Subject: Left robot hand with forearm for our catalogue

Hello,

We sell robot-arm accessories to university and company research labs. They ask for a human-sized left hand with a forearm that bolts to the arm they already own and can use things made for people. Please design one for us. We expect to sell 100 a year. It is a premium product: function comes before price.

It must wrap round a handle, point, and pick up small parts between thumb and index finger. It should carry 1 kg in the grip, press with 10 N at a fingertip and 15 N at the thumb's tip, and take 80 N on the palm when all four fingers squeeze. The empty fingers should close within 1.5 s. The wrist should bend 40° both ways, and swing 20° toward the little finger and 10° toward the thumb.

To pass for a human hand it may measure 225 mm from the wrist to the longest fingertip. The palm may be 105 mm wide and 45 mm thick without the thumb, and a finger 16 mm wide. Keep the whole within 450 mm from the robot's face and 1.4 kg, because small arms must carry it.

The arm's face is ISO 9409-1-50-4-M6. One cable comes from the host, with an M12 hybrid connector of four power and four signal contacts. It brings 24 V for the motors (4 A, 6 A peak), a separate 24 V for the electronics, and RS-485. The lab's stop button cuts only the motor supply, and the hand must then keep hold of what it has.

It works in dry rooms. Users mount it themselves, and a technician should be able to change a damaged finger with hex keys. Its state should show on the back and side of the hand.

We have a small machine shop, and the usual suppliers nearby for castings, sheet metal, plastics, rubber, printing, heat treatment, coating and electronics.

Regards,
Product manager, lab accessories

**Design reasoning**

**Eighteen joints, and room for eight motors**

Wrapping a handle takes three joints in each finger. The thumb needs one joint to swing across the palm and three to bend, and the wrist needs two. That makes eighteen.

A motor for every joint fails twice. A 12 mm linear servo strong enough for a finger is 46.6 mm long from its rear pin, and my longest finger segment is 31.5 mm. Ten more servos at 23 g would also add 230 g to a hand that I put at 1.2 kg, which breaks the 1.4 kg limit. So each finger gets one servo, and links make its outer joints follow the knuckle. The thumb gets two motors and the wrist two: eight in all.

The finger servos could sit in the forearm and pull tendons. Tendons must cross both wrist axes, so every wrist movement pulls on the fingers unless they run exactly through the centre, and they stretch. I put the servos in the palm, under the beams that carry the knuckles. A finger with its servo is then one module. Where the index and middle servos come closest, their axes are about 16 mm apart. Two 12 mm bodies leave room there for a 2.4 mm rib; 16 mm bodies would touch.

**Getting 10 N to a fingertip**

The pad of a long finger is 84 mm from the knuckle. Over the full 90° the middle joint turns about 0.8 times as far as the knuckle and the end joint about 0.56 times. The servo must therefore supply 10 N × (84.3 + 0.8 × 52.8 + 0.56 × 21.3) mm = 1.4 N·m. It pulls with 220 N on a 9 mm crank. With the finger straight the lever is 7.8 mm, which gives 1.7 N·m. At 90° it has fallen to 4.1 mm and 0.9 N·m, but I estimate that the curled finger needs only 0.6. The stroke is just over 12 mm; at 12 mm/s that is about a second.

The frames are milled from 7075. At the servo's 330 N peak each crank lug carries 165 N across two 1 mm ligaments, 2.05 mm thick: about 40 MPa. Each joint has a ground 3 mm axle in two flanged bronze bushes, with 0.036 mm of play. Those plays, multiplied along the finger, come to an estimated 3 mm at the tip. A spring across each end joint holds the links on the side that a grip loads, so the play doesn't show in a grip.

The skins are sintered PA12 sleeves with 0.9 mm walls. At 100 hands a year, nine shapes of sleeve and cover would never pay for injection moulds, and the sleeves have ledges and cut-outs that printing gives for nothing. The tips are solid NBR, because small parts are held by a tip's flank as well as its pad. These do get moulds; three shapes cover all five digits.

**A thumb that swings across**

The thumb hangs on a carrier that turns about an axis along the palm. A 17 mm geared servo swings it through a 7 mm lever, a link and an 8 mm lever on the carrier. With the thumb wide open its pad is 64 mm from that axis, so 15 N asks for 0.95 N·m and the servo gives 1. I see no stronger motor of this diameter, and a tenth goes in friction: equal levers would leave 0.9, too little. The shorter lever on the servo raises that at least 1.12 times, to 1.0 N·m. That is still thin, and the swing is slower: the servo turns 108° for the thumb's 90°, which takes 1.2 s without load.

A 10 mm linear servo bends the base: 130 N on at least 13 mm is 1.7 N·m, or about 1.5 after friction, against an estimated 1.4 needed. Two links curl the outer joints. All of the base's torque tilts the thumb's middle joint, so that joint gets a 5 mm axle.

**Two axes through an open wrist**

A 10 N push at a fingertip, 196 mm out, puts 2.0 N·m on the wrist. The hand's own weight adds about 0.4. A carried kilogram needs less: 78 mm × 9.8 N = 0.8 N·m, plus the same 0.4.

A rotary motor on each axis would have to give 2.4 N·m, and the second would ride on the first. Instead, two 16 mm screw actuators lie in the forearm and push links that meet the hand 10 mm above and 18 mm beside a steel cross. Together they bend the wrist; against each other they swing it. At full bend the lever is 6.7 mm, so 2 × 230 N × 6.7 mm = 3.1 N·m. The price is shared travel: the controller must keep bend/45 + swing/25 below 1.

The hand takes 203 mm of the 450 mm length, which leaves enough for links, actuators and mounting in line.

**Carrying the grip**

A squeeze on the palm must not end in a printed shell. Three ribs and two posts stand on the shell's floor and bear on a milled 6061 chassis. The floor clears the rocking servos by 1.9 mm, and I expect it to sink by no more than 0.4 mm. The chassis is 3 mm thick over the fingers' beams and 6 mm toward the wrist, where the cable openings weaken it.

**Leads, assembly, and off the robot again**

Two 2 mm cables cross the wrist, with a service loop in the forearm that holds at least 34 mm; the wrist draws up to 10. Their plugs pass 7 mm holes, and slit bushes then close round the cables.

Each finger is built from the tip inward, because a sleeve slides on before the fork in front of it is closed. To change a finger, the technician takes off the back cover and the palm shell, lifts the board, unplugs the servo and undoes two M2.5 screws. A dowel places the new one, and the screws' countersunk heads set its direction.

With the forearm in place, the robot's M6 screws cannot be reached. So a separate flange bolts to the arm first. The forearm slides over its 63 mm spigot, a diamond pin sets the angle, and four M4 screws go in from outside.

**Against the brief**

- Wrist to fingertip 203 mm, palm 94 × 36.5 mm, finger 13.6 mm over its caps, 406 mm overall, against 225, 105 × 45, 16 and 450 mm: met.
- Mass: fingers 84 g, thumb 73, palm 375, wrist 31 and forearm 600 make 1.16 kg, about 1.2 with leads. Met as an estimate.
- 10 N at a fingertip: 1.7 N·m against 1.4 gives about 12 N with the finger straight, before friction. To be tested.
- 15 N at the thumb: the swing gives 1 × 0.9 × 1.12 = 1.0 N·m against 0.95, and the base 1.5 against 1.4. Not shown: there is less than a tenth to spare on either, and the ratings and friction are my estimates. Both sums must be redone with suppliers' figures before release, then tested; if one falls short, its levers or motor must change.
- 80 N on the palm: to be tested.
- 1 kg carried: the wrist has 3.1 N·m for 1.2, met by calculation; the grip's hold on the object is to be tested.
- Closing in 1.5 s: met by calculation, about 1.0 s at the servo's estimated no-load speed.
- Wrist: 45° both ways, 25° and 15°, against 40°, 20° and 10°, met one axis at a time. Both at once is missed: at 40° of bend under 3° of swing is left. Is one at a time enough for the labs?
- Handle and pointing: each finger has its own motor, so one can stay straight while the others close; pointing is met. The hold on a handle is to be tested.
- Small parts: met only as a key pinch, the thumb's pad on the flank of the index tip. The thumb's outer joints are rolled 20°, so its pad never lies flat on a finger's pad. A pinch pad to pad stays open: it needs the thumb's axes set differently, unless the buyer can do with the key pinch, which I have still to ask. Picking a part off a table is to be tested.
- Keeping hold after a stop: fingers, thumb base and wrist have self-locking screws, met. The thumb's swing relies on friction in an 800:1 gear, which nothing yet shows to hold: missed. If it slips, the load drops, so this motor needs a spring-applied brake that closes when its supply is cut, and a palm longer by that brake, for which the brief leaves 22 mm. Which brake holds 0.95 N·m / 1.12 / 800 = 1.1 mN·m at the motor's shaft, and how long it is, has to be worked out.
- Supply: 4 × 0.3 + 0.2 + 0.4 + 2 × 1 = 3.8 A, met if the brake's coil draws no more than 0.2 A. With 1.5 A for each wrist actuator the peak would be 6 × 0.5 + 2 × 1.5 = 6 A, with nothing spare, so the forearm board limits them to 1.4 A each. That makes 5.8 A, and leaves the coil the same 0.2 A.
- Robot face (four M6 on a 50 mm circle, 31.5 mm pilot), single cable (one M12 hybrid plug, four power and four signal contacts) and finger change with hex keys: met.
- State lights: two windows on the back and one on the side, met.
- Dry rooms: met; there are no seals.
- Price: not costed.

The largest risk is that no supplier's sheet yet stands behind any of the eight actuators. Their ratings are my estimates.

Still to be put into the model that follows; the first two hold up its release:

1. Make the thumb's swing hold without power.
2. Redo the thumb's two sums for 15 N with suppliers' figures, and change levers or motor if one falls short.
3. Settle the wrist's travel and the thumb's pinch with the buyer.

design.py (build123d, millimetres) builds the pieces and their assembly, and ends with product, the parts list, where each made piece names the folder of its shop programs. Its other words: bodies: what moves as one, the first standing still; joins: how the copies of a body hold; joints: a tree, each at 0 in the pose drawn; loops: pins that close a linkage; springs: their two ends; cables: drawn only; order: each copy with the way it comes from, and how far; show: about six seconds of the product at work; stands: false if it is held, hung or bolted down; mounted: what a wall, door or bench holds; yearly: how many are made in a year; spec: the ratings, loads, sizes and flows of such a product; drives: what moves each axis; tools: tool points with their payload. Part 1 of 4:

FILE: design.py
"""Dexterous left robot hand with forearm: eighteen joints, eight motors."""
import math
from collections import defaultdict, namedtuple

from build123d import *


# ---- Pose. Forearm pieces: x along the arm toward the elbow. Hand pieces: the same, z = 0 in the middle of the palm.
# ---- Digit pieces: x from their joint toward the tip, z toward the back of the hand, y along the joint.
ARM_HEIGHT = 38  # the forearm's axis above the end of its plug
WRIST_X, WRIST_DROP = -6.5, 2.5  # centre of the wrist cross, and how far it lies under the forearm's axis
POSE_PITCH, POSE_YAW = 4, 3.5
PITCH_TRAVEL, YAW_TO_THUMB, YAW_AWAY = 45, 15, 25
KNUCKLE_TRAVEL, SWING_TRAVEL, THUMB_OPEN, THUMB_CLOSE = 90, 90, 5, 50

# ---- Threads and standard parts
PITCH = {1.6: 0.35, 2: 0.4, 2.5: 0.45, 3: 0.5, 4: 0.7, 6: 1}
CLEAR = {1.6: 1.8, 2: 2.2, 2.5: 2.8, 3: 3.4, 4: 4.5, 6: 6.6}
KEY = {1.6: 1.5, 2: 1.5, 2.5: 2, 3: 2.5, 4: 3, 6: 5}
CAP_HEAD = {1.6: 3, 2: 3.8, 2.5: 4.5, 3: 5.5, 4: 7, 6: 10}  # ISO 4762
SUNK_HEAD = 2.24  # ISO 10642, times the thread
PRESS, HARD_PRESS = 0.01, 0.02  # over their H7 holes: the digits' pins and axles, whose small lugs bear no more; all larger pins
PIN_PLAY, FIT_LEAD = 0.01, 0.15  # play of a link's eye or a dowelled piece on its pin; lead-in
PIN_D, BIG_PIN_D, RAIL_PIN_D, WRIST_PIN_D, SPRING_PIN_D, AXLE_D = 2, 2.5, 3, 5, 1, 3  # hardened dowels; ISO 8750 coiled pins; the joints' axles
EYE_D = round(PIN_D + PRESS + PIN_PLAY, 2)  # reamed
BIG_EYE_D, RAIL_EYE_D = (round(d + HARD_PRESS + PIN_PLAY, 2) for d in (BIG_PIN_D, RAIL_PIN_D))
PIN_HEAD, CLIP, CLIP_MOUTH, CLIP_GROOVE_W, CLIP_LAND, END_PLAY = (3, 0.6), (1.5, 4, 0.4), 1.28, 0.45, 0.8, 0.1  # headed 2 mm pins; E-clip DIN 6799 1.5: groove, outside, thickness
STANDOFF_D = 4.2  # pressed in
Bush = namedtuple("Bush", "bore seat tight length flange rim")  # flanged, of bronze: finished on the lathe, pressed home, greased
JOINT_BUSH = Bush(3.06, 4.4, 0.03, 1.6, 5.1, 0.45)  # pressing closes its bore by 0.014: it runs with 0.036 on the 3.01 axle
THUMB_BUSH = Bush(5.07, 6.4, 0.03, 1.6, 7.1, 0.45)  # closes by 0.017: it runs with 0.033 on the 5.02 axle
WRIST_BUSH = Bush(5.07, 8, 0.04, 3, 9.6, 0.6)  # closes by 0.011: it runs with 0.039 on pins and journals of 5.02
TRUNNION_BUSH = Bush(10, 11.6, 0.05, 3.9, 13, 0.5)  # closes by 0.022: it runs with 0.053 on the journal, which is 9.925 as anodised
FLANGE_SEAT_D, THUMB_FLANGE_SEAT_D, FLANGE_SUNK = 5.2, 7.2, 0.4  # counterbores of a joint bush's and a thumb bush's flange
BOSS_BUSH, FOOT_BUSH = (8, 10, 5), (4, 5.5, 4)  # PTFE-lined, over and under the thumb's knuckle: bore, outside, length
BLEND, SMALL_BLEND = 2.1, 1.6  # inside corners, for cutters of 4 and 3

# ---- Fingers
LONG, SHORT = 31.5, 27.5  # joint to joint
TIP_LENGTH, TIP_DROOP = {LONG: 28.5, SHORT: 26}, 5
FINGERS = {"index": (-114.5, 32.7, -9, SHORT), "middle": (-118, 11.5, -3, LONG),  # knuckle x, y, fan angle, size
           "ring": (-118, -12, -1, LONG), "little": (-113.5, -34.5, 5, SHORT)}
CHEEK, FORK, TONGUE = 5.4, 3.35, 3.2  # half widths: over the cheeks, between them, and of a tongue
LINK_SIDE = -2.35  # a finger tongue's other face: the second link runs beside it
SLOT_Y, SLOT_W, SAW_R = 0.425, 1.5, 8  # sawn slot of the first link
KNUCKLE_R, MIDDLE_R, END_R = 5.6, 5.2, 4.5  # cheek discs
BASE_R, BARREL_R, TIP_BARREL_R = 4.6, 5, 4.4  # tongues
BAR, WEB_TOP = 4.2, -2.2  # half height of a frame, and top of its cross web
WEB_FROM, THUMB_WEB = 9.1, (7.9, 21.5)  # a finger's web ends halfway to the next joint
CHEEK_CHAMFER, FLARE, BARREL_NOTCH = 0.4, (1, 0.3), (-0.6, 4.2)  # a fork's mouth leads the tongue in: length, width; front and floor of the notch in a middle barrel
TAB_FROM, TAB_TOP, TAB_HALF = 5, -3.2, 4.8  # small tab under each joint
FINGER_TABS, THUMB_TABS = (-1,), (-1, 1)  # the thumb's tip has one on top as well
CRANK, BASE_PIN, ROOT_PIN, TIP_PIN = (9, -60), (4.8, 25), (3.5, 25), (5, -50)  # radius, angle
MIDDLE_PIN = {LONG: (5.7, -58), SHORT: (6.1, -58)}  # each tip reaches the palm as its knuckle reaches 90
LUG_R, CRANK_LUG_R, ACCESS_D, ACCESS_SINK, GUIDE_D = 1.75, 2, 2.2, 3, 1
LINK_PIN_L, MIDDLE_PIN_L, TIP_PIN_L = 2.9, 5.4, 6.5
WINDOW_W, OIL_SCREW_X = 2.7, -1.5
# A spring across each end joint holds all of a digit's pins on the side that a grip loads: 4 N/mm from 4 N, so 10 N straight and 21 N closed
SPRING_WIRE, SPRING_D, SPRING_COILS, SPRING_PRELOAD, SPRING_SHANK = 0.6, 3.4, 15, 1.5, 2.6  # fitted 1.5 longer than free; coils start 2.6 from the rear pin
SPRING_HOOK, SPRING_ANCHOR, THUMB_SPRING_Z = (3.35, 115), (6.3, 2), 3.9  # radius and angle of its pin on the tip; x and z of the other
FIRST_LINK, SECOND_LINK, THUMB_LINK = (1.2, 2.2, 1.85, -0.4), (0.8, 1.8, 1.75, 0), (1.2, 1.8, 1.85, 0.3)  # thickness, width, eye radius, offset of the bar
AXLE_L, CAP_D, CAP_H, KNUCKLE_CAP_D, THUMB_CAP_D = 10.7, 6.8, 1.4, 12.4, 10
SLEEVE_W, SLEEVE_WALL, SLEEVE_EDGE = 13, 0.9, 1.4
SLEEVE_SHORT_OF, MIDDLE_SLEEVE_FROM, TIP_FROM = 3.6, 7, 6.2
ROOT_SLEEVE = (-3.2, (-6.8, 7.9), (-6.3, 6.3))  # starts at x; bottom and top there, and at its far end
MIDDLE_SLEEVE = ((-5.9, 6), (-5.7, 5.7))
TIP_ROOT, TIP_NOSE = (12.4, -5.5, 5.3), (12, -5.3, 2.6)  # width, bottom, top
ROOT_SCREW_X, MIDDLE_SCREW_X = 11.3, 11.2  # sleeve screws from below
RUNNER_RAMP, RUNNER_R, LEDGE_Y, LEDGE_H = 2.9, 2, (3.7, 5.7), 0.7  # a runner under each cheek bears on a ledge in the sleeve
TANG, GLUE_GAP = ((8, -BAR), (10, -2.9), (22, -2.5), (22, 0.4), (9, 2.4)), 0.05  # the rubber tip is glued over it
PAD_SHORT_OF = 7.2  # where a tip bears on its work, from its end
HOOD_X, HOOD_TOP, UPSTAND, UPSTAND_TOP, BASE_W = -4.3, 7.2, (-13.5, -10), 12, 12
BEAM_W, BEAM_BOTTOM, ANCHOR, ANCHOR_R, ANCHOR_W, CLEVIS_W = 9, 0.7, (-57, -7.2), 2.6, 3, 8
BASE_SCREWS_X, BASE_DOWEL_X = (-25, -48), -36.5
SERVO_D, SERVO_BODY, SERVO_NOSE, ROD_D, ROD_EYE_R = 12, (3.4, 30), (7, 46.6), 3, 2.1  # finger servo: motor and gears, then the screw's nose, from its rear pin

# ---- Thumb
BOSS, BOSS_R, BOSS_Z, BOSS_CAP_H, BOSS_CHAMFER = (-37.8, 54), 7.8, (3.3, 9.3), 1.6, 0.9
THUMB_Z, THUMB_SPLAY, THUMB_ROLL = -5.4, 54, 20
THUMB_ROOT, THUMB_TIP, THUMB_PIN = 34.5, 32, (5.8, 35)
THUMB_AXLE_D, THUMB_TONGUE_R = 5, 5.5  # the middle joint is stouter than the others, as the base's whole torque tilts it
THUMB_SLEEVE, THUMB_SLEEVE_FROM, THUMB_SCREW_X = ((-7, 9.4), (-6.5, 8.8)), 14, 18.3
THUMB_TIP_FROM, THUMB_TIP_ROOT, THUMB_TIP_NOSE = 10.3, (12.6, -7.5, 7.2), (12, -7.3, 5.6)
THUMB_TANG_SHIFT, STEM_D, STEM_PLAY, SHOULDER_R, HEAD_SEAT_D = 4, 7.93, 0.1, 4.6, 4.8  # both stems run with 0.045 as anodised
THUMB_NOTCH = (1.3, -4, 4)  # depth, bottom and top of the notches in the rear edges of its sleeve and tip
THUMB_BAY, BAY_BEVEL = (THUMB_ROOT - 9, -3.8, 4.4, 2.6), (1, 0.5)  # where the dark fork is let into the sleeve: rear, bottom, top, radius; width and depth of its bevel
THUMB_EYE, THUMB_RECESS = (THUMB_ROOT - 7.4, THUMB_ROOT - 5.3, 1.6), (11.3, 15.7, 2.7, 0.6)  # in the dark fork's side: an opening, and a recess between two ribs; ends, half height, depth
FOOT_Z, FOOT_R, FOOT_STEM_D, KEEL_HALF = (-17.2, -13.2), 3.7, 3.93, 2.6  # the arm that carries the knuckle's lower stem
SWING = (39.5, -8.5)  # the swing axis, y and z
FRONT_CHEEK_X, REAR_CHEEK_X, BLOCK_END_X, REBATE = (-56.3, -52.3), (-26.5, -23), -19, 0.8
PLATE_Y, PLATE_SCREWS_Y, RIB_Y, BLOCK_Y, TOE_Y = (33.8, 46.2), (37, 43.8), 47.3, 50.5, 58.6
PLATE_DOWEL, DOWEL_GRIP, HEAD_SEAT_DEPTH = (40.4, 6.3), 3, 3  # y, z: the rebates set each cheek in x and z, a dowel between its screws in y
THUMB_CRANK_R, THUMB_CRANK_T, CRANK_EYE_R, CRANK_LINK, CRANK_LINK_T = 15.3, 6, 2.4, 5, 2  # square to the servo at mid-range, joined to it by a short link
BALL_D, BALL_PIN_D, BALL_PIN_GRIP, BALL_LUG_R, BALL_CRANK, LEG_BALL = 6, 3, 4, 2.7, (12.4, -31), (-28.5, 55.5)  # thumb ball link
THUMB_SERVO, THUMB_NOSE_D, THUMB_NOSE_PITCH, THUMB_NUT = (10, 35), 8, 0.75, (10, 2)  # diameter and length of its case; its lock nut's flats and height
TRUNNION_D, TRUNNION_LEAD, TRUNNION_END, THUMB_SERVO_X = 9.9, 0.2, -61, -63.7  # the front cheek's hollow journal; the servo's shoulder
HANGER_X, HANGER_R, HANGER_Y, HANGER_TOP = (-60.9, -56.9), 7, (29.6, 43), 3.2  # carries the journal; the front cheek's screws pass over it
HANGER_HEAD_X, HANGER_SCREWS = (-65.3, -59.1), ((-62.2, 32.8), (-62.2, 39.6))
HANGER_NOSE, HANGER_DOWELS = (-76, 32), ((-67.4, 34.4), (-73.6, 40.4))  # x and y at which its head ends beside the index finger's beam
MOTOR, HOUSING_D, HOUSING_X, MOTOR_D = (-32, 2), 20, (-38, -8), 17  # swing servo in its housing
MOTOR_FRONT, MOTOR_SHAFT_D, MOTOR_SCREW_X, HOUSING_FLOOR = -45, 5, -12.5, 1.5
MOTOR_TAIL_X, MOTOR_TAIL_D, HOUSING_SEAT_D, MOTOR_RING_X = -17, 13, 19.5, -23
HOUSING_BORE, MOTOR_SQUARE, MOTOR_SCREW_TIP, MOTOR_SCREW_ANGLE = 17.06, 4, 4.3, 160  # its set screw enters a pocket in the servo's tail
LEVER, LEVER_ANGLE, LEVER_R, SWING_LINK_T = 8, 135, 2.8, 2
MOTOR_LEVER, MOTOR_LEVER_ANGLE = 7, -144  # shorter than the thumb's: raises the servo's torque at least 1.12 times, and turns 108 degrees for the thumb's 90
SWING_LINK_X, CRANK_T = FRONT_CHEEK_X[1] + 0.1, 4.5
HUB_R, CLAMP_END, CLAMP_SCREW_X, CLAMP_SLIT = 5.2, -6.8, -4.4, 0.8  # the swing crank's clamp hub

# ---- Palm
PALM_HALF, PALM_TOP, PALM_WALL, PALM_SEAM, SEAM, COVER_EDGE = 47, 18, 2, 1, 0.3, 1.4
PALM_EDGES = (15, 9, 16, 16)  # rolled edges: lower little-finger side, lower thumb side, and the two upper ones
PALM_REAR = ((-20, 48), (-16.3, 42, 5), (-15, 32, 1), (-11, 31, 2), (-11, -27, 30), (-17.5, -41, 20), (-25, -48))
PALM_STEP_Y = (30, 33)  # here the cover's rear wall steps along the arm; its inner face keeps a full wall's distance
COVER_FRONT, SHELL_FRONT, PALM_SIDE_FRONT = -111, -104.5, -95
COVER_CORNERS, SHELL_CORNERS, HEEL = (-38.5, 32.5), (-40.5, 40.5), ((1, 0), (-9, 3.5), (-19, 11))  # y where the front turns back; z and set-back of the heel
COVER_SCREWS, SMALL_SCREW, SIDE_SCREW = ((-96.6, 33.5), (-96.6, -33.5), (-26, 30)), (-21, -20), (-85.5, -1.7)
COVER_SEAT, SMALL_SEAT, SIDE_SEAT = 15, 14.8, 45.7  # where their heads bear
RING_LIGHT, RING_LIGHT_D, PINHOLES, PINHOLE_D = (-98.8, 23.3), 5.2, ((-49.7, -19.5), (-37.4, -19.5)), 1.7
OBLONG_Y, OBLONG_X, OBLONG_W = -13, (-24.5, -15.5), 5.6
INSERT_T, INSERT_TOP_Y, INSERT_BOTTOM = 1.5, -26.5, -5
INSERT_AT_TOP, INSERT_AT_SIDE = (-60.3, -32), (-67.3, -30)  # its ends in x
SLOT_X, SLOT_Z, SLOT_H = (-57.2, -36.2), -0.3, 4.4
PRINT_PLAY, THUMB_WAY_X = 0.15, FRONT_CHEEK_X[0] - 3.2  # a side, round what is set into a printed or laser-cut opening; front of the thumb's opening
PALM_PAD, PALM_PAD_X, PAD_T, PAD_SUNK = (44, 50), -74, 1, 0.5
PALM_RIB_X, PALM_RIB_T, HEEL_POSTS, HEEL_POST_D = (-97, -62), 2.4, ((-46, 0.5), (-45.5, 27)), 5  # three ribs between the finger servos and two posts lead a grip into the chassis
CHASSIS_Z, CHASSIS_HALF, NECK_X, NECK_BOTTOM = (4.5, 7.5), 43, -54.4, 1.5  # twice as thick from the fingers' beams to the wrist
POST_Y, POST_Z, POST_W = (41.2, 44.6), (-3.5, CHASSIS_Z[0]), 8  # its two posts take the palm shell's side screws
BULKHEAD_X, BULKHEAD_BOTTOM = (-32, -19.5), -12
WRIST_SCREW_X, INNER_SCREW_Y, OUTER_SCREW_Y, WRIST_DOWEL_X = -26.5, 5, 14, -22.3
CHASSIS_DOWEL, CHASSIS_DOWEL_GRIP = (-28.5, 25.5), 4  # with the wrist's dowel it squares the chassis on the bulkhead, and so lines up the swing bushes
HARNESS, ENCODER_WAY, ENCODER_HOLE = (20, -6), (-9.5, -7), 5  # through the bulkhead; a 3-way JST SH plug passes the hole
BUSH_HOLE, BUSH_BORE, BUSH_FLANGE, BUSH_SLIT = 7, 5.2, (7.8, 0.8), 2.2  # the harness's plugs pass the bare holes; slit bushes then go round it
LEAD_X, GUIDE_WALL, LEAD_HOLES = -38.5, 0.9, ((-4.8, 7.6, 4.4), (8, 6.2, 4.4), (19.6, 7.2, 5.6))  # ways through the chassis: y, width, length
PALM_BOARD_Z, BOARD_T, LAMP_X, LAMP_TOP = 9.5, 1.2, -35.5, 12.2
PALM_BOARD = ((-100.6, -23), (-52, -23), (-52, -22), (-33, -22), (-33, -10), (-44, -10), (-44, 27), (-100.6, 27))
PALM_BOARD_HOLES = ((-86, -19), (-93, 19.5), (-58, -19), (-59, 23))
PALM_SOCKETS = {"power": (-45.5, 22.5), "bus": (-45.5, 13.5), "middle": (-45.5, 5), "ring": (-45.5, -4), "encoder": (-45.5, -12.4), "light bar": (-73, -21.8),  # mouths
                "swing": (-63, -11), "little": (-63, -2.8), "index": (-63, 5.4), "thumb": (-63, 13.6)}

# ---- Wrist
BALL = (-6, 18, 10)  # the push links' front balls on the hand, y to both sides
FORK_GAP, FORK_HALF, FORK_R = 6.6, 5, 2.5
TONGUE_Z, TONGUE_HALF, TONGUE_END, TONGUE_BOSS_Z = (12.5, 15.7), 7, 1.5, 10.5
WRIST_ROOT_X, ROOT_HALF, ENCODER = -30.5, 9.3, (8, 1.8)
LOWER_LUG_Z, YAW_LUG_R, CROSS_D, THRUST_PLAY = (-15.5, -12), 5.6, 8.4, 0.05
YOKE_LUG_Y, YOKE_LUG_R = (4.4, 8.6), 5.5
YOKE_X, YOKE, RING_X, RING = (8.4, 13.5), (24.2, 13.8), (8.7, 11.9), (25.7, 15.3)
COLLAR_X, COLLAR, COLLAR_CHAMFER, FLANGE_X, COLLAR_FLANGE = (RING_X[1], 22), (27, 17.9), 0.9, (22, 25), (30.5, 20.9)
DISC_D, DISC_AT, DISC_T, PUSH_D, PUSH_THREAD, ROD_END_BALL = 17, 4.8, 1.3, 5, 8, 6.4
YOKE_SCREW, WRIST_CABLE, COLLAR_WEB_X = (10.7, -2.2), (13.7, -8.2), 17
PUSH_LENGTH, DRIVE, DRIVE_D, DRIVE_L, DRIVE_NOSE_D, DRIVE_NOSE_PITCH = 52, (13, 4.5), 16, 51, 12, 1
DRIVE_NOSE_L, DRIVE_NUT, ROD_END_SHANK, ROD_NUT, ROD_NUT_AT = 11, (17, 4), 7, (5.5, 1.5), 5.3  # lock nuts (flats, height) keep actuators and rod ends at their angles

# ---- Forearm
OVAL = 2.3  # how full all its oval sections are
SHELL_X, SHELL_FRONT_END, SHELL_REAR_END = (20.5, 145.5), (33, 23.3), (38.3, 29.7)
SHELL_WALL, SHELL_SEAM = 2, (4.3, 6.3)  # the seam rises toward the elbow
SHELL_SCREWS = ((37.5, 9, 29, 6), (37.5, 0, 30.5, 8), (115, 10, 32.4, 10), (115, 0.5, 33.5, 10))  # x, z, seat y, length
RAIL_Y, RAIL_Z = (23, 26), (-10.5, 14.5)
COLLAR_LUG_END, DRIVE_WALL_X, REAR_LUG_X = 33.5, (66, 72), 131
RAIL_SCREWS = ((29.5, -6.8), (29.5, 5), (69, -6.5), (69, 10.3), (139, -6), (139, 9.5))
RAIL_DOWELS, DOWEL_DEPTH = ((29.5, -0.9), (69, -1.8), (139, 1.8)), 3.2
REAR_X, REAR, REAR_WALL, REAR_FLAT = (143, 193), (33.3, 25), 2.5, -24
FLANGE_D, FLANGE_T, REAR_RIM, SPIGOT_D, SPIGOT_H = 70, 4, 13, 63, 9  # the flange is bolted to the robot first; the forearm goes over its spigot
RIM_SCREW_AT, RIM_SCREW_ANGLES, CLOCK_PIN_R = 5.3, range(20, 360, 90), 27.6  # four screws from outside; one pin lets it on one way only
DIAMOND_SHANK, DIAMOND_HEAD, DIAMOND_LAND, DIAMOND_FLANK, DIAMOND_LEAD = 5, 3.5, 0.8, 30, 0.4  # that pin: two lengths, width of its lands, angle of its flats, lead-in
DIAMOND_COLLAR_D, DIAMOND_COLLAR_H, DIAMOND_SEAT_D = 4.5, 1.5, 4.8  # its collar lies flush in the spigot, shut in by the rear section
ISO_CIRCLE, ISO_PILOT, ISO_DOWEL, ISO_HEAD_SEAT, ISO_GRIP, FLANGE_BORE = 50, 31.5, 6, 11, 6, 22  # ISO 9409-1-50-4-M6
PLUG_X, PLUG_THREAD, PLUG_PITCH, LEAD_WAY_Z, LEAD_WAY_D = 164, 16, 1.5, -8, 16
ARM_BOARD = ((64, -22), (140, -22), (140, -12.5), (128, -12.5), (128, 12.5), (140, 12.5), (140, 22), (64, 22), (64, 9), (58, 9), (58, -9), (64, -9))
ARM_BOARD_HOLES = ((69, -13), (69, 13), (134.3, -17.5), (134.3, 17.5))
SPACER_D, SPACER_H = 5, 2  # nylon spacers keep the board off the frame
ARM_BOARD_Z = RAIL_Z[0] - SPACER_H
TIE, TIE_HOLES = (1.8, 0.9), ((61.3, 6.1), (61.3, -6.1))  # cable ties: width, thickness; holes of the one on the board
LOOP_X, LOOP_Y, LOOP_RETURN = 52.5, -19, {"power": (38.5, -13.5), "bus": (36, -10)}  # the harness's service loop: its outward leg, its bight, x and z of each cable's way back
ARM_SOCKETS = {"supply": (126.8, 0), "thumb-side": (112, -14.5), "outer": (112, 14.5), "power": (65.2, 4.5), "bus": (65.2, -4.5), "encoder": (78, -17)}  # mouths


# ======== Sketches and features ========
PLANES = {"X": Plane.YZ, "Y": Plane.XZ, "Z": Plane.XY}
X, Y, Z = Vector(1, 0, 0), Vector(0, 1, 0), Vector(0, 0, 1)
FAR = 200


def polar(r, angle):
    return r * math.cos(math.radians(angle)), r * math.sin(math.radians(angle))


def disc(u, v, r):
    return Face(Wire.make_circle(r, Plane((u, v, 0))))


def poly(*corners):
    """A polygon; a corner (u, v, r) is rounded."""
    face = Face(Wire.make_polygon([c[:2] for c in corners]))
    for u, v, r in (c for c in corners if len(c) > 2 and c[2]):
        face = face.fillet_2d(r, [face.vertices().sort_by_distance((u, v, 0))[0]])
    return face if face.normal_at().Z > 0 else -face


def rect(u0, u1, v0, v1, r=0):
    return poly((u0, v0, r), (u1, v0, r), (u1, v1, r), (u0, v1, r))


def hull(*rounds):
    """A taut outline round circles (u, v, r), given counter-clockwise; r = 0 is a corner, r < 0 a hollow."""
    touch = [math.degrees(math.atan2(b[1] - a[1], b[0] - a[0]) - math.acos((a[2] - b[2]) / math.dist(a[:2], b[:2]))) for a, b in zip(rounds, rounds[1:] + rounds[:1])]
    on = lambda c, angle: Vector(c[:2]) + Vector(polar(c[2], angle))
    edges = []
    for k, c in enumerate(rounds):
        start, end = touch[k - 1], touch[k]
        if c[2]:
            edges.append(Edge.make_three_point_arc(on(c, start), on(c, start + ((end - start) % 360 - 360 * (c[2] < 0)) / 2), on(c, end)))
        edges.append(Edge.make_line(on(c, end), on(rounds[(k + 1) % len(rounds)], end)))
    return Face(Wire(edges))


def blended(r, first, *others):
    """Outlines joined into one, with every inside corner rounded."""
    face = first.fuse(*others).clean().faces()[0]
    inside = lambda v: sum(face.is_inside(Vector(v) + Vector(polar(0.05, a))) for a in range(1, 360, 10)) > 18
    return face.fillet_2d(r, [v for v in face.vertices() if inside(v)])


def oval(a, b):
    full = lambda c: math.copysign(abs(c) ** (2 / OVAL), c)
    return Face(Wire([Edge.make_spline([Vector(a * full(u), b * full(v)) for u, v in (polar(1, t) for t in range(-90, 270, 15))], periodic=True)]))


def level(axis, at):
    """The sketch plane square to an axis. Outlines are given in (y, z), (x, z) or (x, y)."""
    return PLANES[axis].offset(-at if axis == "Y" else at)


def pad(outline, axis, lo, hi, mode=Mode.ADD, frame=Location()):
    return extrude(frame * (level(axis, lo) * outline), amount=hi - lo, dir=(frame * Pos({"X": X, "Y": Y, "Z": Z}[axis])).position - frame.position, mode=mode)


def cut(outline, axis, lo=-FAR, hi=FAR, frame=Location()):
    pad(outline, axis, lo, hi, Mode.SUBTRACT, frame)


def aim(at, along):
    return Plane(origin=at, z_dir=along).location


def turn(*profile, at=Location(), mode=Mode.ADD):
    """Revolves an outline of (radius, height) about z."""
    revolve(at * (Plane.XZ * poly(*profile)), Axis(at), mode=mode)


def hole(at, along, d, depth, sink=0):
    """A hole from a point on a face; sink: the diameter of a 90 degree countersink."""
    mouth = [(0, -0.01), (sink / 2 + 0.01, -0.01), (d / 2, (sink - d) / 2)] if sink else [(0, 0), (d / 2, 0)]
    turn(*mouth, (d / 2, depth), (0, depth), at=aim(at, along), mode=Mode.SUBTRACT)


def sunk_hole(at, along, screw, depth):
    hole(at, along, CLEAR[screw], depth, sink=round(SUNK_HEAD * screw + 0.07, 1))


def pin_hole(at, along, d, depth):
    hole(at, along, d, depth, sink=round(d + 2 * FIT_LEAD, 1))


def blind_hole(at, along, d, depth, drill, deeper):
    """A reamed or tapped hole, with the drill's hole and point under it."""
    turn((0, 0), (d / 2, 0), (d / 2, depth), (drill / 2, depth), (drill / 2, depth + deeper), (0, depth + deeper + 0.3 * drill), at=aim(at, along), mode=Mode.SUBTRACT)


def dowel_hole(at, along, d, depth):
    blind_hole(at, along, d, depth, d - 0.15, 0.6)


def blind_tap(at, along, d, depth):
    blind_hole(at, along, d, depth, d - PITCH[d], 2 * PITCH[d])


def both(*pair):
    return [(side * pair[0], *pair[1:]) for side in (1, -1)]


def mid(pair):
    return sum(pair) / 2


def span(pair):
    return pair[1] - pair[0]


def between(a, b, share):
    return a + (b - a) * share


# ======== Sleeves and tips ========
def sleeve_body(x0, z0, x1, z1, wall=0.0, mode=Mode.ADD):
    half = SLEEVE_W / 2 - wall
    loft([level("X", x) * rect(-half, half, z[0] + wall, z[1] - wall, SLEEVE_EDGE - wall) for x, z in ((x0, z0), (x1, z1))], ruled=True, mode=mode)


def sleeve_screw_z(x, x0, z0, x1, z1):
    return between(z0[0], z1[0], (x - x0) / (x1 - x0)) + 0.1


def sleeve_seat(x, z):
    """A pad that bears on the frame's web, and the hole of the screw from below."""
    pad(rect(x - 2.6, x + 2.6, -2.9, 2.9), "Z", z + 0.4, -BAR)
    hole((x, 0, z), -Z, 4.6, 2)
    sunk_hole((x, 0, z), Z, 2, -BAR - z)


def sleeve_ledges(x0, x1, r):
    """They pass under the frame's far discs, of radius r, and lead a grip into its runners."""
    for side in (1, -1):
        pad(rect(x0, x1, *sorted(side * y for y in LEDGE_Y)), "Z", -r - LEDGE_H, -r)


def root_sleeve_ends(length):
    return *ROOT_SLEEVE[:2], length - SLEEVE_SHORT_OF, ROOT_SLEEVE[2]


def middle_sleeve_ends(length):
    return MIDDLE_SLEEVE_FROM, MIDDLE_SLEEVE[0], length - SLEEVE_SHORT_OF, MIDDLE_SLEEVE[1]


THUMB_SLEEVE_ENDS = (THUMB_SLEEVE_FROM, THUMB_SLEEVE[0], THUMB_ROOT + 0.5, THUMB_SLEEVE[1])


def root_sleeve(length):
    ends, inner, floor_end = root_sleeve_ends(length), SLEEVE_W / 2 - SLEEVE_WALL, length - 7
    with BuildPart() as p:
        sleeve_body(*ends)
        sleeve_body(*ends, SLEEVE_WALL, Mode.SUBTRACT)
        cut(disc(0, 0, KNUCKLE_CAP_D / 2 + 0.25), "Y")  # the knuckle caps are let into its sides
        cut(poly((-9, -9), (2.8, -9), (2.8, 0), (-2, 5.8), (-9, 5.8)), "Y")
        cut(hull((-6, 0, 2), (-0.6, 0, 2)), "Z", 0, FAR)  # notch over the oil screw
        cut(rect(0, 7.7, -inner, inner), "Z", -FAR, 0)  # room for the crank
        for d, side in ((PIN_HEAD[0], (0, FAR)), (CLIP[1], (-FAR, 0))):  # and for its pin's head and clip
            x, z = (c + d / 2 + 0.25 for c in polar(*CRANK))
            cut(rect(-9, x, -FAR, z, d / 2), "Y", *side)
        cut(rect(floor_end, length, -inner + 0.3, inner - 0.3), "Z", -FAR, 0)  # room for the next segment
        sleeve_ledges(length / 2, floor_end, MIDDLE_R)
        sleeve_seat(ROOT_SCREW_X, sleeve_screw_z(ROOT_SCREW_X, *ends))
    return p.part


def middle_sleeve(length):
    ends = middle_sleeve_ends(length)
    with BuildPart() as p:
        sleeve_body(*ends)
        sleeve_body(*ends, SLEEVE_WALL, Mode.SUBTRACT)
        cut(rect(length - 5.6, length, -3.7, 3.7), "Z", -FAR, 0)  # room for the tip's lug
        sleeve_ledges(length / 2, length - SLEEVE_SHORT_OF, END_R)
        sleeve_seat(MIDDLE_SCREW_X, sleeve_screw_z(MIDDLE_SCREW_X, *ends))
    return p.part


def thumb_notch(edge):
    cut(rect(0, edge + THUMB_NOTCH[0], *THUMB_NOTCH[1:], 0.4), "Y")


def make_thumb_sleeve():
    inner, (rear, low, high, r), (wide, deep) = SLEEVE_W / 2 - SLEEVE_WALL, THUMB_BAY, BAY_BEVEL
    with BuildPart() as p:
        sleeve_body(*THUMB_SLEEVE_ENDS)
        pad(rect(-inner, inner, -MIDDLE_R - 0.2, KNUCKLE_R + 0.1, 0.5), "X", 0, FAR, Mode.SUBTRACT)
        cut(poly((rear, low, r), (THUMB_ROOT - 1, low), (THUMB_ROOT - 3, -9), (FAR, -9), (FAR, 9), (THUMB_ROOT + 1, 9), (THUMB_ROOT - 3, high), (rear, high, r)), "Y")
        for side in (1, -1):
            rims = [level("Y", side * (SLEEVE_W / 2 - deep * (1 - k))) * rect(rear - wide * k, THUMB_ROOT + 5, low - wide * k, high + wide * k, r + wide * k) for k in (-0.1, 1.1)]
            loft(rims, ruled=True, mode=Mode.SUBTRACT)
        cut(disc(THUMB_ROOT, 0, THUMB_CAP_D / 2 + 0.25), "Y")  # the end joint's caps are let into its sides
        cut(rect(THUMB_ROOT - 6, FAR, -3.7, 3.7), "Z", -FAR, 0)  # room for the tip's lug
        thumb_notch(THUMB_SLEEVE_FROM)
        cut(rect(0, THUMB_SLEEVE_FROM + THUMB_NOTCH[0], -FAR, 0), "Y", -FAR, -CHEEK)  # room for the ball link
        sleeve_ledges(THUMB_WEB[1], THUMB_ROOT - 4, MIDDLE_R)
        sleeve_seat(THUMB_SCREW_X, sleeve_screw_z(THUMB_SCREW_X, *THUMB_SLEEVE_ENDS))
    return p.part


def tang_outline(shift, tabs, grow=0.0):
    """A tip frame's blade. With a tab on top it is as high as that, back to the barrel."""
    (heel, _), *points = [(x + shift + grow, z + math.copysign(grow, z)) for x, z in TANG]
    top = [(points[0][0] + 1, 2.6 + grow, BLEND), (heel, BAR + grow), (1, BAR + grow)] if 1 in tabs else [points[3], (1, 3.6 + grow)]
    return poly((3, -BAR - grow), (heel, -BAR - grow), (*points[0], BLEND), *points[1:3], *top)


def tip_body(start, length, root, nose, upright=False):
    """A tapered bar whose edges grow rounder, closed by half a revolve of its last section: round from above, or from the side if upright."""
    half, waist, edge = nose[0] / 2, mid(nose[1:]), 2.8
    centre = length - (nose[2] - waist if upright else half)
    rows = [(between(start, centre, s), *(between(a, b, t) for a, b in zip(root, nose)), between(SLEEVE_EDGE, edge, t)) for s, t in ((0, 0), (0.33, 0.33), (0.67, 0.7), (1, 1))]
    with BuildPart(mode=Mode.PRIVATE) as p:
        loft([level("X", x) * rect(-w / 2, w / 2, z0, z1, r) for x, w, z0, z1, r in rows])
        if upright:
            revolve(level("X", centre) * poly((-half, waist), (half, waist), (half, nose[2], edge), (-half, nose[2], edge)), Axis((centre, 0, waist), Y), 180)
        else:
            revolve(level("X", centre) * poly((0, nose[1]), (half, nose[1], edge), (half, nose[2], edge), (0, nose[2])), Axis((centre, 0, 0), -Z), 180)
    return p.part


def finger_tip_body(length):
    return tip_body(TIP_FROM, TIP_LENGTH[length], TIP_ROOT, TIP_NOSE)


def thumb_tip_body():
    return tip_body(THUMB_TIP_FROM, THUMB_TIP, THUMB_TIP_ROOT, THUMB_TIP_NOSE, upright=True)


def tip_socket(shift, side, tabs):
    cut(tang_outline(shift, tabs, GLUE_GAP), "Y", side - GLUE_GAP, TONGUE + GLUE_GAP)
    for up in tabs:
        cut(rect(0, TANG[0][0] + shift + GLUE_GAP, *sorted((up * (BAR + GLUE_GAP), -up * (TAB_TOP + GLUE_GAP)))), "Y", -TAB_HALF - GLUE_GAP, TAB_HALF + GLUE_GAP)


def finger_tip(length):
    """All of rubber (70 Shore A), so that it grips with its nose and flanks as well as its pad."""
    with BuildPart() as p:
        add(finger_tip_body(length))
        tip_socket(0, LINK_SIDE, FINGER_TABS)
    return p.part


def make_long_root_sleeve():
    return root_sleeve(LONG)


def make_short_root_sleeve():
    return root_sleeve(SHORT)


def make_long_middle_sleeve():
    return middle_sleeve(LONG)


def make_short_middle_sleeve():
    return middle_sleeve(SHORT)


def make_long_tip():
    return finger_tip(LONG)


def make_short_tip():
    return finger_tip(SHORT)


def make_thumb_tip():
    with BuildPart() as p:
        add(thumb_tip_body())
        tip_socket(THUMB_TANG_SHIFT, -TONGUE, THUMB_TABS)
        thumb_notch(THUMB_TIP_FROM)
    return p.part


# ======== Palm shells ========
def palm_section(inset=0.0):
    w, h = PALM_HALF - inset, PALM_TOP - inset
    return poly(*((y, z, r - inset) for (y, z), r in zip(((-w, -h), (w, -h), (w, h), (-w, h)), PALM_EDGES)))


def palm_block(inset, plan, z0=-FAR, z1=FAR):
    """What lies inside the palm's skin by inset, within an outline in plan."""
    with BuildPart(mode=Mode.PRIVATE) as p:
        pad(palm_section(inset), "X", -130, 0)
        pad(plan, "Z", z0, z1, Mode.INTERSECT)
    return p.part


def palm_plan(front, corners, inset=0.0, heel=0.0, step_wall=0.0):
    side = PALM_HALF + 1
    rear = [(x - inset * (1.1 if abs(y) > 40 else 1) - heel * (1 if y < -40 else 0.3), y - step_wall * (PALM_STEP_Y[0] < y < PALM_STEP_Y[1]), *r) for x, y, *r in PALM_REAR]
    if inset:
        return poly(*rear, (-129, -side), (-129, side))
    return poly(*rear, (PALM_SIDE_FRONT, -side), (front, corners[0], 12), (front, corners[1], 12), (PALM_SIDE_FRONT, side))


def cover_skin(bottom):
    """The back of the hand with rounded ends, open toward the fingers and closed toward the wrist."""
    block = palm_block(0, palm_plan(COVER_FRONT, COVER_CORNERS), bottom)
    skin = [f for f in block.faces() if f.normal_at().Z > 0.01 or abs(f.normal_at().Y) > 0.999]
    add(block.fillet(COVER_EDGE, [e for e in block.edges() if e.center().Z > bottom + 0.1 and sum(e in f.edges() for f in skin) == 1]))
    add(palm_block(PALM_WALL, palm_plan(COVER_FRONT, COVER_CORNERS, PALM_WALL, step_wall=PALM_WALL)), mode=Mode.SUBTRACT)


def palm_skin():
    """The palm's side, which draws in at the heel."""
    for inset, mode in ((0, Mode.ADD), (PALM_WALL, Mode.SUBTRACT)):
        with BuildPart(mode=Mode.PRIVATE) as body:
            loft([level("Z", z) * palm_plan(SHELL_FRONT, SHELL_CORNERS, inset, heel) for z, heel in HEEL])
            pad(palm_section(inset), "X", -130, 0, Mode.INTERSECT)
        add(body.part, mode=mode)


def insert_body(grow, inner, outer=0.0):
    """The patch of skin that the edge insert takes, between two depths."""
    (top0, top1), (side0, side1) = INSERT_AT_TOP, INSERT_AT_SIDE
    with BuildPart(mode=Mode.PRIVATE) as p:
        edge = PALM_EDGES[3]
        pad(poly((-PALM_HALF + outer, -20), (-PALM_HALF + inner, -20), (-PALM_HALF + inner, PALM_TOP - inner, edge - inner), (0, PALM_TOP - inner),
                 (0, PALM_TOP - outer), (-PALM_HALF + outer, PALM_TOP - outer, edge - outer)), "X", -80, -20)
        pad(poly((top0 - grow, INSERT_TOP_Y + grow, 4 + grow), (side0 - grow, -PALM_HALF), (side0 - grow, -60), (side1 + grow, -60), (side1 + grow, -PALM_HALF), (top1 + grow, INSERT_TOP_Y + grow, 4 + grow)), "Z", -FAR, FAR, Mode.INTERSECT)
        pad(rect(side0 + 0.6 - grow, side1 - 0.2 + grow, INSERT_BOTTOM - grow, 40, 3.5 + grow), "Y", -FAR, FAR, Mode.INTERSECT)
    return p.part


def light_slot(grow=0.0):
    return rect(SLOT_X[0] - grow, SLOT_X[1] + grow, SLOT_Z - SLOT_H / 2 - grow, SLOT_Z + SLOT_H / 2 + grow, 1.2 + grow)


def oblong(grow, end):
    r = OBLONG_W / 2 + grow
    return hull((OBLONG_X[0] + OBLONG_W / 2, OBLONG_Y, r), (end, OBLONG_Y - r, 0), (end, OBLONG_Y + r, 0))


def palm_openings(thumb_from, thumb_end):
    """Ways for the wrist, the swing servo's housing and the thumb's carrier."""
    cut(disc(*MOTOR, HOUSING_D / 2 + 0.4), "X", -23, 0)
    cut(rect(-23.8, 23.8, -11.5, TONGUE_Z[0] + 1.2), "X", -22, 0)
    cut(rect(thumb_from, thumb_end, -FAR, BOSS_Z[1] + 1, 1), "Y", 30.5, FAR)


def make_hand_cover():
    bottom = PALM_SEAM + SEAM / 2
    with BuildPart() as p:
        cover_skin(bottom)
        add(palm_block(COVER_EDGE, rect(COVER_FRONT, COVER_FRONT + 2.2, COVER_CORNERS[0] + 6, COVER_CORNERS[1] - 6), UPSTAND_TOP + 3))  # the front edge turns down
        add(palm_block(1, rect(INSERT_AT_SIDE[0] - 3, INSERT_AT_SIDE[1] + 2.5, -FAR, INSERT_TOP_Y + 3), bottom) - palm_block(2.8, rect(-FAR, 0, -FAR, FAR)))  # bed of the insert
        add(insert_body(SEAM, INSERT_T, -1), mode=Mode.SUBTRACT)
        cut(light_slot(1.8), "Y", -FAR, -40)
        palm_openings(THUMB_WAY_X, BLOCK_END_X + 0.4)
        cut(rect(-TONGUE_HALF - 0.3, TONGUE_HALF + 0.3, 0, TONGUE_Z[1] + 0.3), "X", -22, 0)
        for x, y in COVER_SCREWS:
            add(palm_block(1, disc(x, y, 4.2), COVER_SEAT - 1.5))
            pad(disc(x, y, 2.8), "Z", CHASSIS_Z[1], COVER_SEAT)
            hole((x, y, COVER_SEAT), Z, 6.3, 10)
            hole((x, y, COVER_SEAT), -Z, CLEAR[2.5], 8)
        pad(disc(*SMALL_SCREW, 3.2), "Z", TONGUE_Z[0], PALM_TOP - 1)
        hole((*SMALL_SCREW, SMALL_SEAT), Z, 4.5, 10)
        hole((*SMALL_SCREW, SMALL_SEAT), -Z, CLEAR[2], 3)
        cut(disc(*RING_LIGHT, RING_LIGHT_D / 2 + PRINT_PLAY), "Z")
        cut(oblong(PRINT_PLAY, 0), "Z", TONGUE_Z[0], FAR)
        for x, y in PINHOLES:
            cut(disc(x, y, PINHOLE_D / 2), "Z")
    return p.part


def finger_y(finger, x):
    """Where a finger's centre line crosses the palm."""
    knuckle_x, knuckle_y, fan, _ = FINGERS[finger]
    return knuckle_y + (x - knuckle_x) * math.tan(math.radians(fan))


def make_palm_shell():
    top = PALM_SEAM - SEAM / 2
    with BuildPart() as p:
        palm_skin()
        cut(rect(-FAR, FAR, top, FAR), "Y")
        inner, (x, z) = PALM_HALF - PALM_WALL, SIDE_SCREW
        lip = ((inner + 0.3, top - 2.5), (inner - 1.1, top - 1.2), (inner - 1.1, top + 2), (inner - 0.25, top + 2), (inner - 0.25, top), (inner + 0.3, top))
        pad(poly(*((-u, v) for u, v in lip)), "X", x + POST_W / 2 + 1, -72)  # locates the cover
        for side in (1, -1):
            pad(rect(x - POST_W / 2, x + POST_W / 2, z - 4, top), "Y", *sorted((side * (PALM_HALF - 1), side * POST_Y[1])))
            hole((x, side * SIDE_SEAT, z), side * Y, 5.3, 5)
            hole((x, side * SIDE_SEAT, z), -side * Y, CLEAR[2.5], 3)
        add(insert_body(SEAM, 4, -1), mode=Mode.SUBTRACT)
        palm_openings(THUMB_SERVO_X - 0.8, 0)
        cut(rect(THUMB_WAY_X - 8, THUMB_WAY_X + 4, -FAR, SWING[1], 3), "Y", 30.5, FAR)  # room for the closed thumb
        cut(rect(WRIST_SCREW_X - 5, 0, -10.3, 10.3), "Z", LOWER_LUG_Z[0] - 0.5, 0)
        cut(rect(WRIST_X - 8, 0, -6.5, 6.5, 2), "Z")  # round the yaw encoder
        for y, x in both(OUTER_SCREW_Y, WRIST_SCREW_X):  # screws from below
            pad(disc(x, y, 3.5), "Z", -PALM_TOP + 1, BULKHEAD_BOTTOM)
            sunk_hole((x, y, -PALM_TOP), Z, 3, 7)
        for pair in zip(FINGERS, list(FINGERS)[1:]):  # their tops bear on the chassis
            pad(hull(*((x, mid([finger_y(f, x) for f in pair]), PALM_RIB_T / 2) for x in PALM_RIB_X)), "Z", -PALM_TOP + 1, CHASSIS_Z[0])
        for at in HEEL_POSTS:
            pad(disc(*at, HEEL_POST_D / 2), "Z", -PALM_TOP + 1, NECK_BOTTOM)
        cut(rect(PALM_PAD_X - PALM_PAD[0] / 2 - 0.2, PALM_PAD_X + PALM_PAD[0] / 2 + 0.2, -PALM_PAD[1] / 2 - 0.2, PALM_PAD[1] / 2 + 0.2, 8.2), "Z", -FAR, PAD_SUNK - PALM_TOP)
    return p.part


def make_palm_pad():
    with BuildPart() as p:
        with BuildSketch():
            RectangleRounded(*PALM_PAD, 8)
        extrude(amount=PAD_T)
    return p.part


def make_edge_insert():
    with BuildPart() as p:
        add(insert_body(0, INSERT_T))
        cut(light_slot(), "Y")
    return p.part


def make_slot_window():
    with BuildPart() as p:
        pad(light_slot(-PRINT_PLAY), "Y", -PALM_HALF + 0.4, -PALM_HALF + INSERT_T)
        pad(light_slot(0.9) & rect(-FAR, FAR, -FAR, PALM_TOP - PALM_EDGES[3]), "Y", -PALM_HALF + INSERT_T, -PALM_HALF + INSERT_T + 0.9)  # flange
    return p.part


def make_ring_window():
    r, under = RING_LIGHT_D / 2, PALM_TOP - PALM_WALL
    with BuildPart() as p:
        turn((0, LAMP_TOP), (1.6, LAMP_TOP), (r - 0.3, under - 0.9), (r + 0.8, under - 0.9), (r + 0.8, under), (r, under), (r, PALM_TOP), (1.7, PALM_TOP), (1.3, PALM_TOP - 0.3), (0, PALM_TOP - 0.3))
    return p.part


def make_oblong_window():
    under = PALM_TOP - PALM_WALL
    with BuildPart() as p:
        pad(oblong(0, OBLONG_X[1]), "Z", under - 2.6, PALM_TOP - 0.3)
        pad(poly((LAMP_X - 1.5, LAMP_TOP), (LAMP_X + 1.5, LAMP_TOP), (LAMP_X + 3, under - 2.6), (-22, under - 2.6), (-22, under), (LAMP_X + 2, under), (LAMP_X - 1.5, under - 3)), "Y", OBLONG_Y - 2, OBLONG_Y + 2)  # light guide
    return p.part


# ======== Forearm shells ========
def shell_oval(x, inset):
    return level("X", x) * oval(*(between(a, b, (x - SHELL_X[0]) / span(SHELL_X)) - inset for a, b in zip(SHELL_FRONT_END, SHELL_REAR_END)))

def forearm_shell(side):
    seam = [(x, z + side * SEAM / 2) for x, z in zip(SHELL_X, SHELL_SEAM)]
    with BuildPart() as p:
        loft([shell_oval(x, 0) for x in SHELL_X], ruled=True)
        fillet(p.edges().group_by(Axis.X)[0] + p.edges().group_by(Axis.X)[-1], 1.1)
        with BuildPart(mode=Mode.PRIVATE) as room:
            loft([shell_oval(x, SHELL_WALL) for x in (SHELL_X[0] - 1, SHELL_X[1] + 1)], ruled=True)
            cut(rect(-FAR, FAR, -FAR, FAR) - oval(REAR[0] + SEAM, REAR[1] + SEAM), "X", SHELL_X[1] - SHELL_WALL, FAR)  # its end turns in, round the rear section
            screws = [s for s in SHELL_SCREWS if (s[1] - mid(SHELL_SEAM)) * side > 0]
            for x, z, *_ in screws:  # bosses that bear on the rails
                cut(disc(x, z, 4), "Y", RAIL_Y[1], FAR)
                cut(disc(x, z, 4), "Y", -FAR, -RAIL_Y[1])
        add(room.part, mode=Mode.SUBTRACT)
        cut(poly((0, seam[0][1]), *seam, (FAR, seam[1][1]), (FAR, -side * FAR), (0, -side * FAR)), "Y")
        for x, z, seat, _ in screws:
            for out in (Y, -Y):
                turn((0, -10), (CLEAR[2.5] / 2, -10), (CLEAR[2.5] / 2, 0), (2.65, 0), (2.65, 9), (0, 9), at=aim(Vector(x, 0, z) + out * seat, out), mode=Mode.SUBTRACT)
    return p.part


def make_upper_shell():
    return forearm_shell(1)


def make_lower_shell():
    return forearm_shell(-1)


# ======== Finger skeleton ========
def tongue_outline(r, pin):
    return hull((0, 0, r), (*polar(*pin), LUG_R))


def cross_hole(x, z, d, y0=-FAR, y1=FAR):
    cut(disc(x, z, d / 2), "Y", y0, y1)


def bush_seat(side=-TONGUE, frame=Location(), seat=JOINT_BUSH.seat, counterbore=FLANGE_SEAT_D):
    """Through a tongue, with a counterbore at each end against which a bush is pressed home."""
    cut(disc(0, 0, seat / 2), "Y", frame=frame)
    for y0, y1 in ((TONGUE - FLANGE_SUNK, TONGUE + 0.1), (side - 0.1, side + FLANGE_SUNK)):
        cut(disc(0, 0, counterbore / 2), "Y", y0, y1, frame)


def cheeks(outline):
    """A frame's blank, chamfered round both its sides."""
    blank = pad(outline, "Y", -CHEEK, CHEEK, Mode.PRIVATE)
    add(blank.chamfer(CHEEK_CHAMFER, None, [e for e in blank.edges() if abs(e.center().Y) > CHEEK - 0.01]))


def fork(x, r, axle_d=AXLE_D):
    """The axle's hole, and the flare at the mouth; r: how far the cheeks reach beyond it, negative toward the palm."""
    (length, width), out = FLARE, math.copysign(1, r)
    cut(poly(*((x + r + out * u, side * (FORK + v)) for side in (1, -1) for u, v in ((-length, 0), (length, 2 * width))[::side])), "Z")
    for side in (Y, -Y):
        pin_hole(X * x + side * CHEEK, -side, axle_d, CHEEK)


def saw_slot(start, end):
    cut(hull((*start, SAW_R), (*end, SAW_R)), "Y", SLOT_Y - SLOT_W / 2, SLOT_Y + SLOT_W / 2)


UPPER_SAW = ((9.3, 0.5), (8, -4))  # path of the saw's centre in a base or knuckle
LOWER_SAW = ((-4, -SAW_R), (-0.3, -SAW_R))  # the same under a barrel
SPRING_SAW = (polar(SAW_R + 2.05, 140), polar(SAW_R + 2.05, 113))  # and over a tip's barrel, for the spring's hook


def make_finger_base():
    """Knuckle block, with the beam under which the finger's servo hangs."""
    end, top, (rear, front) = ANCHOR[0] - ANCHOR_R, CHASSIS_Z[0], UPSTAND
    head = poly((rear, BEAM_BOTTOM), (rear + 3.3, BEAM_BOTTOM, SMALL_BLEND), (rear + 4.3, -0.8), (-8, -0.8), (-7, 2.6, 4), (HOOD_X, 5.6), (HOOD_X, HOOD_TOP), (-7.2, HOOD_TOP - 0.5, 5), (front, HOOD_TOP + 0.7, 1.3), (front, UPSTAND_TOP), (rear, UPSTAND_TOP))
    with BuildPart() as p:
        pad(head, "Y", -BASE_W / 2, BASE_W / 2)
        pad(rect(front, front + 1.2, UPSTAND_TOP - 1.4, UPSTAND_TOP), "Y", -3.6, 3.6)  # ledge under the cover's edge
        pad(tongue_outline(BASE_R, BASE_PIN), "Y", -TONGUE, TONGUE)
        pad(poly((-8, -0.8), (-3.5, -0.8), (2, 3), (polar(*BASE_PIN)[0], 4.5), (0.5, 5.2), (HOOD_X, 5.2, SMALL_BLEND), (HOOD_X, 6.9), (-8, 6)), "Y", -TONGUE, TONGUE)
        pad(rect(end, rear, BEAM_BOTTOM, top), "Y", -BEAM_W / 2, BEAM_W / 2)
        pad(poly((end, top), (end, ANCHOR[1] - ANCHOR_R, ANCHOR_R - 0.1), (end + 2 * ANCHOR_R, ANCHOR[1] - ANCHOR_R, ANCHOR_R - 0.1), (end + 2 * ANCHOR_R, BEAM_BOTTOM, SMALL_BLEND), (end + 9, BEAM_BOTTOM), (end + 9, top)), "Y", -ANCHOR_W / 2, ANCHOR_W / 2)
        bush_seat()
        cross_hole(*polar(*BASE_PIN), PIN_D)
        cross_hole(*ANCHOR, PIN_D)
        saw_slot(*UPPER_SAW)
        hole((OIL_SCREW_X, 0, 5.2), -Z, 1.6, 3.6)
        for x in BASE_SCREWS_X:
            hole((x, 0, top), -Z, 2.5, top - BEAM_BOTTOM)
        hole((BASE_DOWEL_X, 0, top), -Z, PIN_D, top - BEAM_BOTTOM)
    return p.part


def hollow_after(pin, lug_r):
    """The inside corner between a lug and the underside of a frame."""
    return polar(*pin)[0] + lug_r + BLEND + 0.1, -BAR - BLEND, -BLEND


def runner(web_end, hollow, r):
    """A frame's underside from its web to the hollow before its far disc. It comes down as low as that disc, of radius r."""
    start = web_end + 0.5
    return (start, -BAR - BLEND, -BLEND), *((x, RUNNER_R - r, RUNNER_R) for x in (start + RUNNER_RAMP, hollow - RUNNER_RAMP)), (hollow, -BAR - BLEND, -BLEND)


def root_frame(length, lower_edge, upper_pin, web, access, first_axle_d=AXLE_D):
    """Two cheeks with a fork at each end, a crank under the first, and a cross web. access: the side from which the first link is pinned."""
    with BuildPart() as p:
        cheeks(hull((0, 0, KNUCKLE_R), *lower_edge, *runner(web[1], length - 3.8, MIDDLE_R), (length, 0, MIDDLE_R)))
        cut(rect(-FAR, FAR, -FORK, FORK), "Z", WEB_TOP, FAR)
        cut(rect(-FAR, web[0], -FORK, FORK, SMALL_BLEND), "Z")
        cut(rect(web[1], FAR, -FORK, FORK, SMALL_BLEND), "Z")
        fork(0, -KNUCKLE_R, first_axle_d)
        fork(length, MIDDLE_R)
        hole(pin_at(upper_pin) + access * CHEEK, -access, ACCESS_D, CHEEK, sink=ACCESS_SINK)  # a plug under the cap shuts the pin in
        cross_hole(*polar(*upper_pin), GUIDE_D)  # a wire through here lines up the link's eye, and pushes plug and pin out
    return p.part


def finger_root_frame(length):
    x, z = polar(*ROOT_PIN)
    with BuildPart() as p:
        add(root_frame(length, [(*polar(*CRANK), CRANK_LUG_R), hollow_after(CRANK, CRANK_LUG_R)], BASE_PIN, (WEB_FROM, length / 2), -Y))
        cross_hole(*polar(*CRANK), PIN_D)
        cross_hole(length + x, z, PIN_D, -CHEEK, 0)
        cross_hole(length + x, z, GUIDE_D)  # a wire through here and the barrel lines up the second link's eye, and pushes its pin out
        cut(disc(ROOT_SCREW_X, 0, 1), "Z")
    return p.part


def make_long_root_frame():
    return finger_root_frame(LONG)


def make_short_root_frame():
    return finger_root_frame(SHORT)


def barrel_window(r):
    cut(rect(r + 0.1, r + 3.4, SLOT_Y - WINDOW_W / 2, SLOT_Y + WINDOW_W / 2, WINDOW_W / 2 - 0.05), "Z")


def middle_frame(length):
    """A barrel at the rear, a fork in front."""
    top, rib_end, far_cheek, web_end, pin = 3.6, 7.6, 9.8, length / 2, MIDDLE_PIN[length]
    with BuildPart() as p:
        cheeks(hull((0, 0, BARREL_R), (*polar(*pin), LUG_R), hollow_after(pin, LUG_R), *runner(web_end, length - 2.1, END_R), (length, 0, END_R), (length - 3.4, top + BLEND, -BLEND), (4.3, top + BLEND, -BLEND)))
        cut(poly((-9, -9), (TAB_FROM, -9), (TAB_FROM, TAB_TOP), (rib_end, TAB_TOP, 1.3), (rib_end, 9), (-9, 9)), "Y", TONGUE, FAR)
        cut(poly((-9, -9), (TAB_FROM, -9), (TAB_FROM, TAB_TOP), (rib_end - 0.6, TAB_TOP, 1.3), (rib_end + 0.8, WEB_TOP), (far_cheek, WEB_TOP, 1.3), (far_cheek, 9), (-9, 9)), "Y", -FAR, LINK_SIDE)
        cut(poly((rib_end + 0.8, -FORK), (FAR, -FORK), (FAR, FORK), (rib_end + 2.4, FORK, 1.3), (rib_end + 2.4, SLOT_Y + WINDOW_W / 2), (rib_end, SLOT_Y + WINDOW_W / 2), (rib_end, -FORK)), "Z", WEB_TOP, FAR)
        cut(rect(web_end, FAR, -FORK, FORK, SMALL_BLEND), "Z")
        cut(rect(BARREL_R + 0.1, rib_end + 3, SLOT_Y - WINDOW_W / 2, SLOT_Y + WINDOW_W / 2, WINDOW_W / 2 - 0.05), "Z", WEB_TOP, FAR)  # between the two ribs
        cut(rect(rib_end + 0.8, web_end, -2, SLOT_Y + SPRING_D / 2 + 0.3, 1.3), "Z", WEB_TOP, FAR)  # room for the spring
        cut(rect(-2 * BARREL_R, BARREL_NOTCH[0], SLOT_Y - WINDOW_W / 2, SLOT_Y + WINDOW_W / 2, WINDOW_W / 2 - 0.05), "Z", BARREL_NOTCH[1], FAR)
        bush_seat(LINK_SIDE)
        fork(length, END_R)
        cross_hole(*polar(*pin), PIN_D)
        cross_hole(*polar(*ROOT_PIN), GUIDE_D)
        cross_hole(*SPRING_ANCHOR, SPRING_PIN_D)
        saw_slot(*LOWER_SAW)
        cut(disc(MIDDLE_SCREW_X, 0, 1), "Z")
    return p.part


def make_long_middle_frame():
    return middle_frame(LONG)


def make_short_middle_frame():
    return middle_frame(SHORT)


def tip_frame(shift, side, tabs, droop=0):
    with BuildPart() as p:
        pad(blended(BLEND, tongue_outline(TIP_BARREL_R, TIP_PIN), tang_outline(shift, tabs)), "Y", side, TONGUE)
        for up in tabs:
            pad(rect(TAB_FROM, TANG[0][0] + shift, *sorted((up * BAR, -up * TAB_TOP))), "Y", -TAB_HALF, TAB_HALF)
        barrel_window(TIP_BARREL_R)
        bush_seat(side)
        cross_hole(*polar(*TIP_PIN), PIN_D)
        cross_hole(*polar(SPRING_HOOK[0], SPRING_HOOK[1] + droop), SPRING_PIN_D)
        saw_slot(*SPRING_SAW)  # the bushes are greased through it too
    return p.part


def make_tip_frame():
    return tip_frame(0, LINK_SIDE, FINGER_TABS, TIP_DROOP)


def flat_link(length, thickness, width, eye, offset, bore):
    with BuildPart() as p:
        pad(blended(2 * eye, disc(0, 0, eye), rect(0, length, offset - width / 2, offset + width / 2), disc(length, 0, eye)), "Z", 0, thickness)
        with Locations((0, 0), (length, 0)):
            Hole(bore / 2)
    return p.part


def pin_at(pin):
    x, z = polar(*pin)
    return Vector(x, 0, z)


def spring_pins(length):
    """A finger spring's two pins, in the frame of its middle segment."""
    return Vector(SPRING_ANCHOR[0], SLOT_Y, SPRING_ANCHOR[1]), Vector(length, SLOT_Y, 0) + pin_at(SPRING_HOOK)


def spring_span(length):
    return math.dist(*map(tuple, spring_pins(length)))


def thumb_spring_pins():
    """The thumb takes the short fingers' spring, above its link."""
    hook = spring_pins(THUMB_ROOT)[1]
    return Vector(hook.X - math.sqrt(spring_span(SHORT) ** 2 - (THUMB_SPRING_Z - hook.Z) ** 2), SLOT_Y, THUMB_SPRING_Z), hook


def link_pins(length, upper, lower, droop=0):
    """A coupling link's two pins in the frame of the segment that it runs through."""
    return pin_at(upper), X * length + pin_at((lower[0], lower[1] - droop))


def coupling_link(pins, sizes):
    return flat_link((pins[1] - pins[0]).length, *sizes, EYE_D)


def make_long_first_link():
    return coupling_link(link_pins(LONG, BASE_PIN, MIDDLE_PIN[LONG]), FIRST_LINK)


def make_short_first_link():
    return coupling_link(link_pins(SHORT, BASE_PIN, MIDDLE_PIN[SHORT]), FIRST_LINK)


def make_long_second_link():
    return coupling_link(link_pins(LONG, ROOT_PIN, TIP_PIN, TIP_DROOP), SECOND_LINK)


def make_short_second_link():
    return coupling_link(link_pins(SHORT, ROOT_PIN, TIP_PIN, TIP_DROOP), SECOND_LINK)
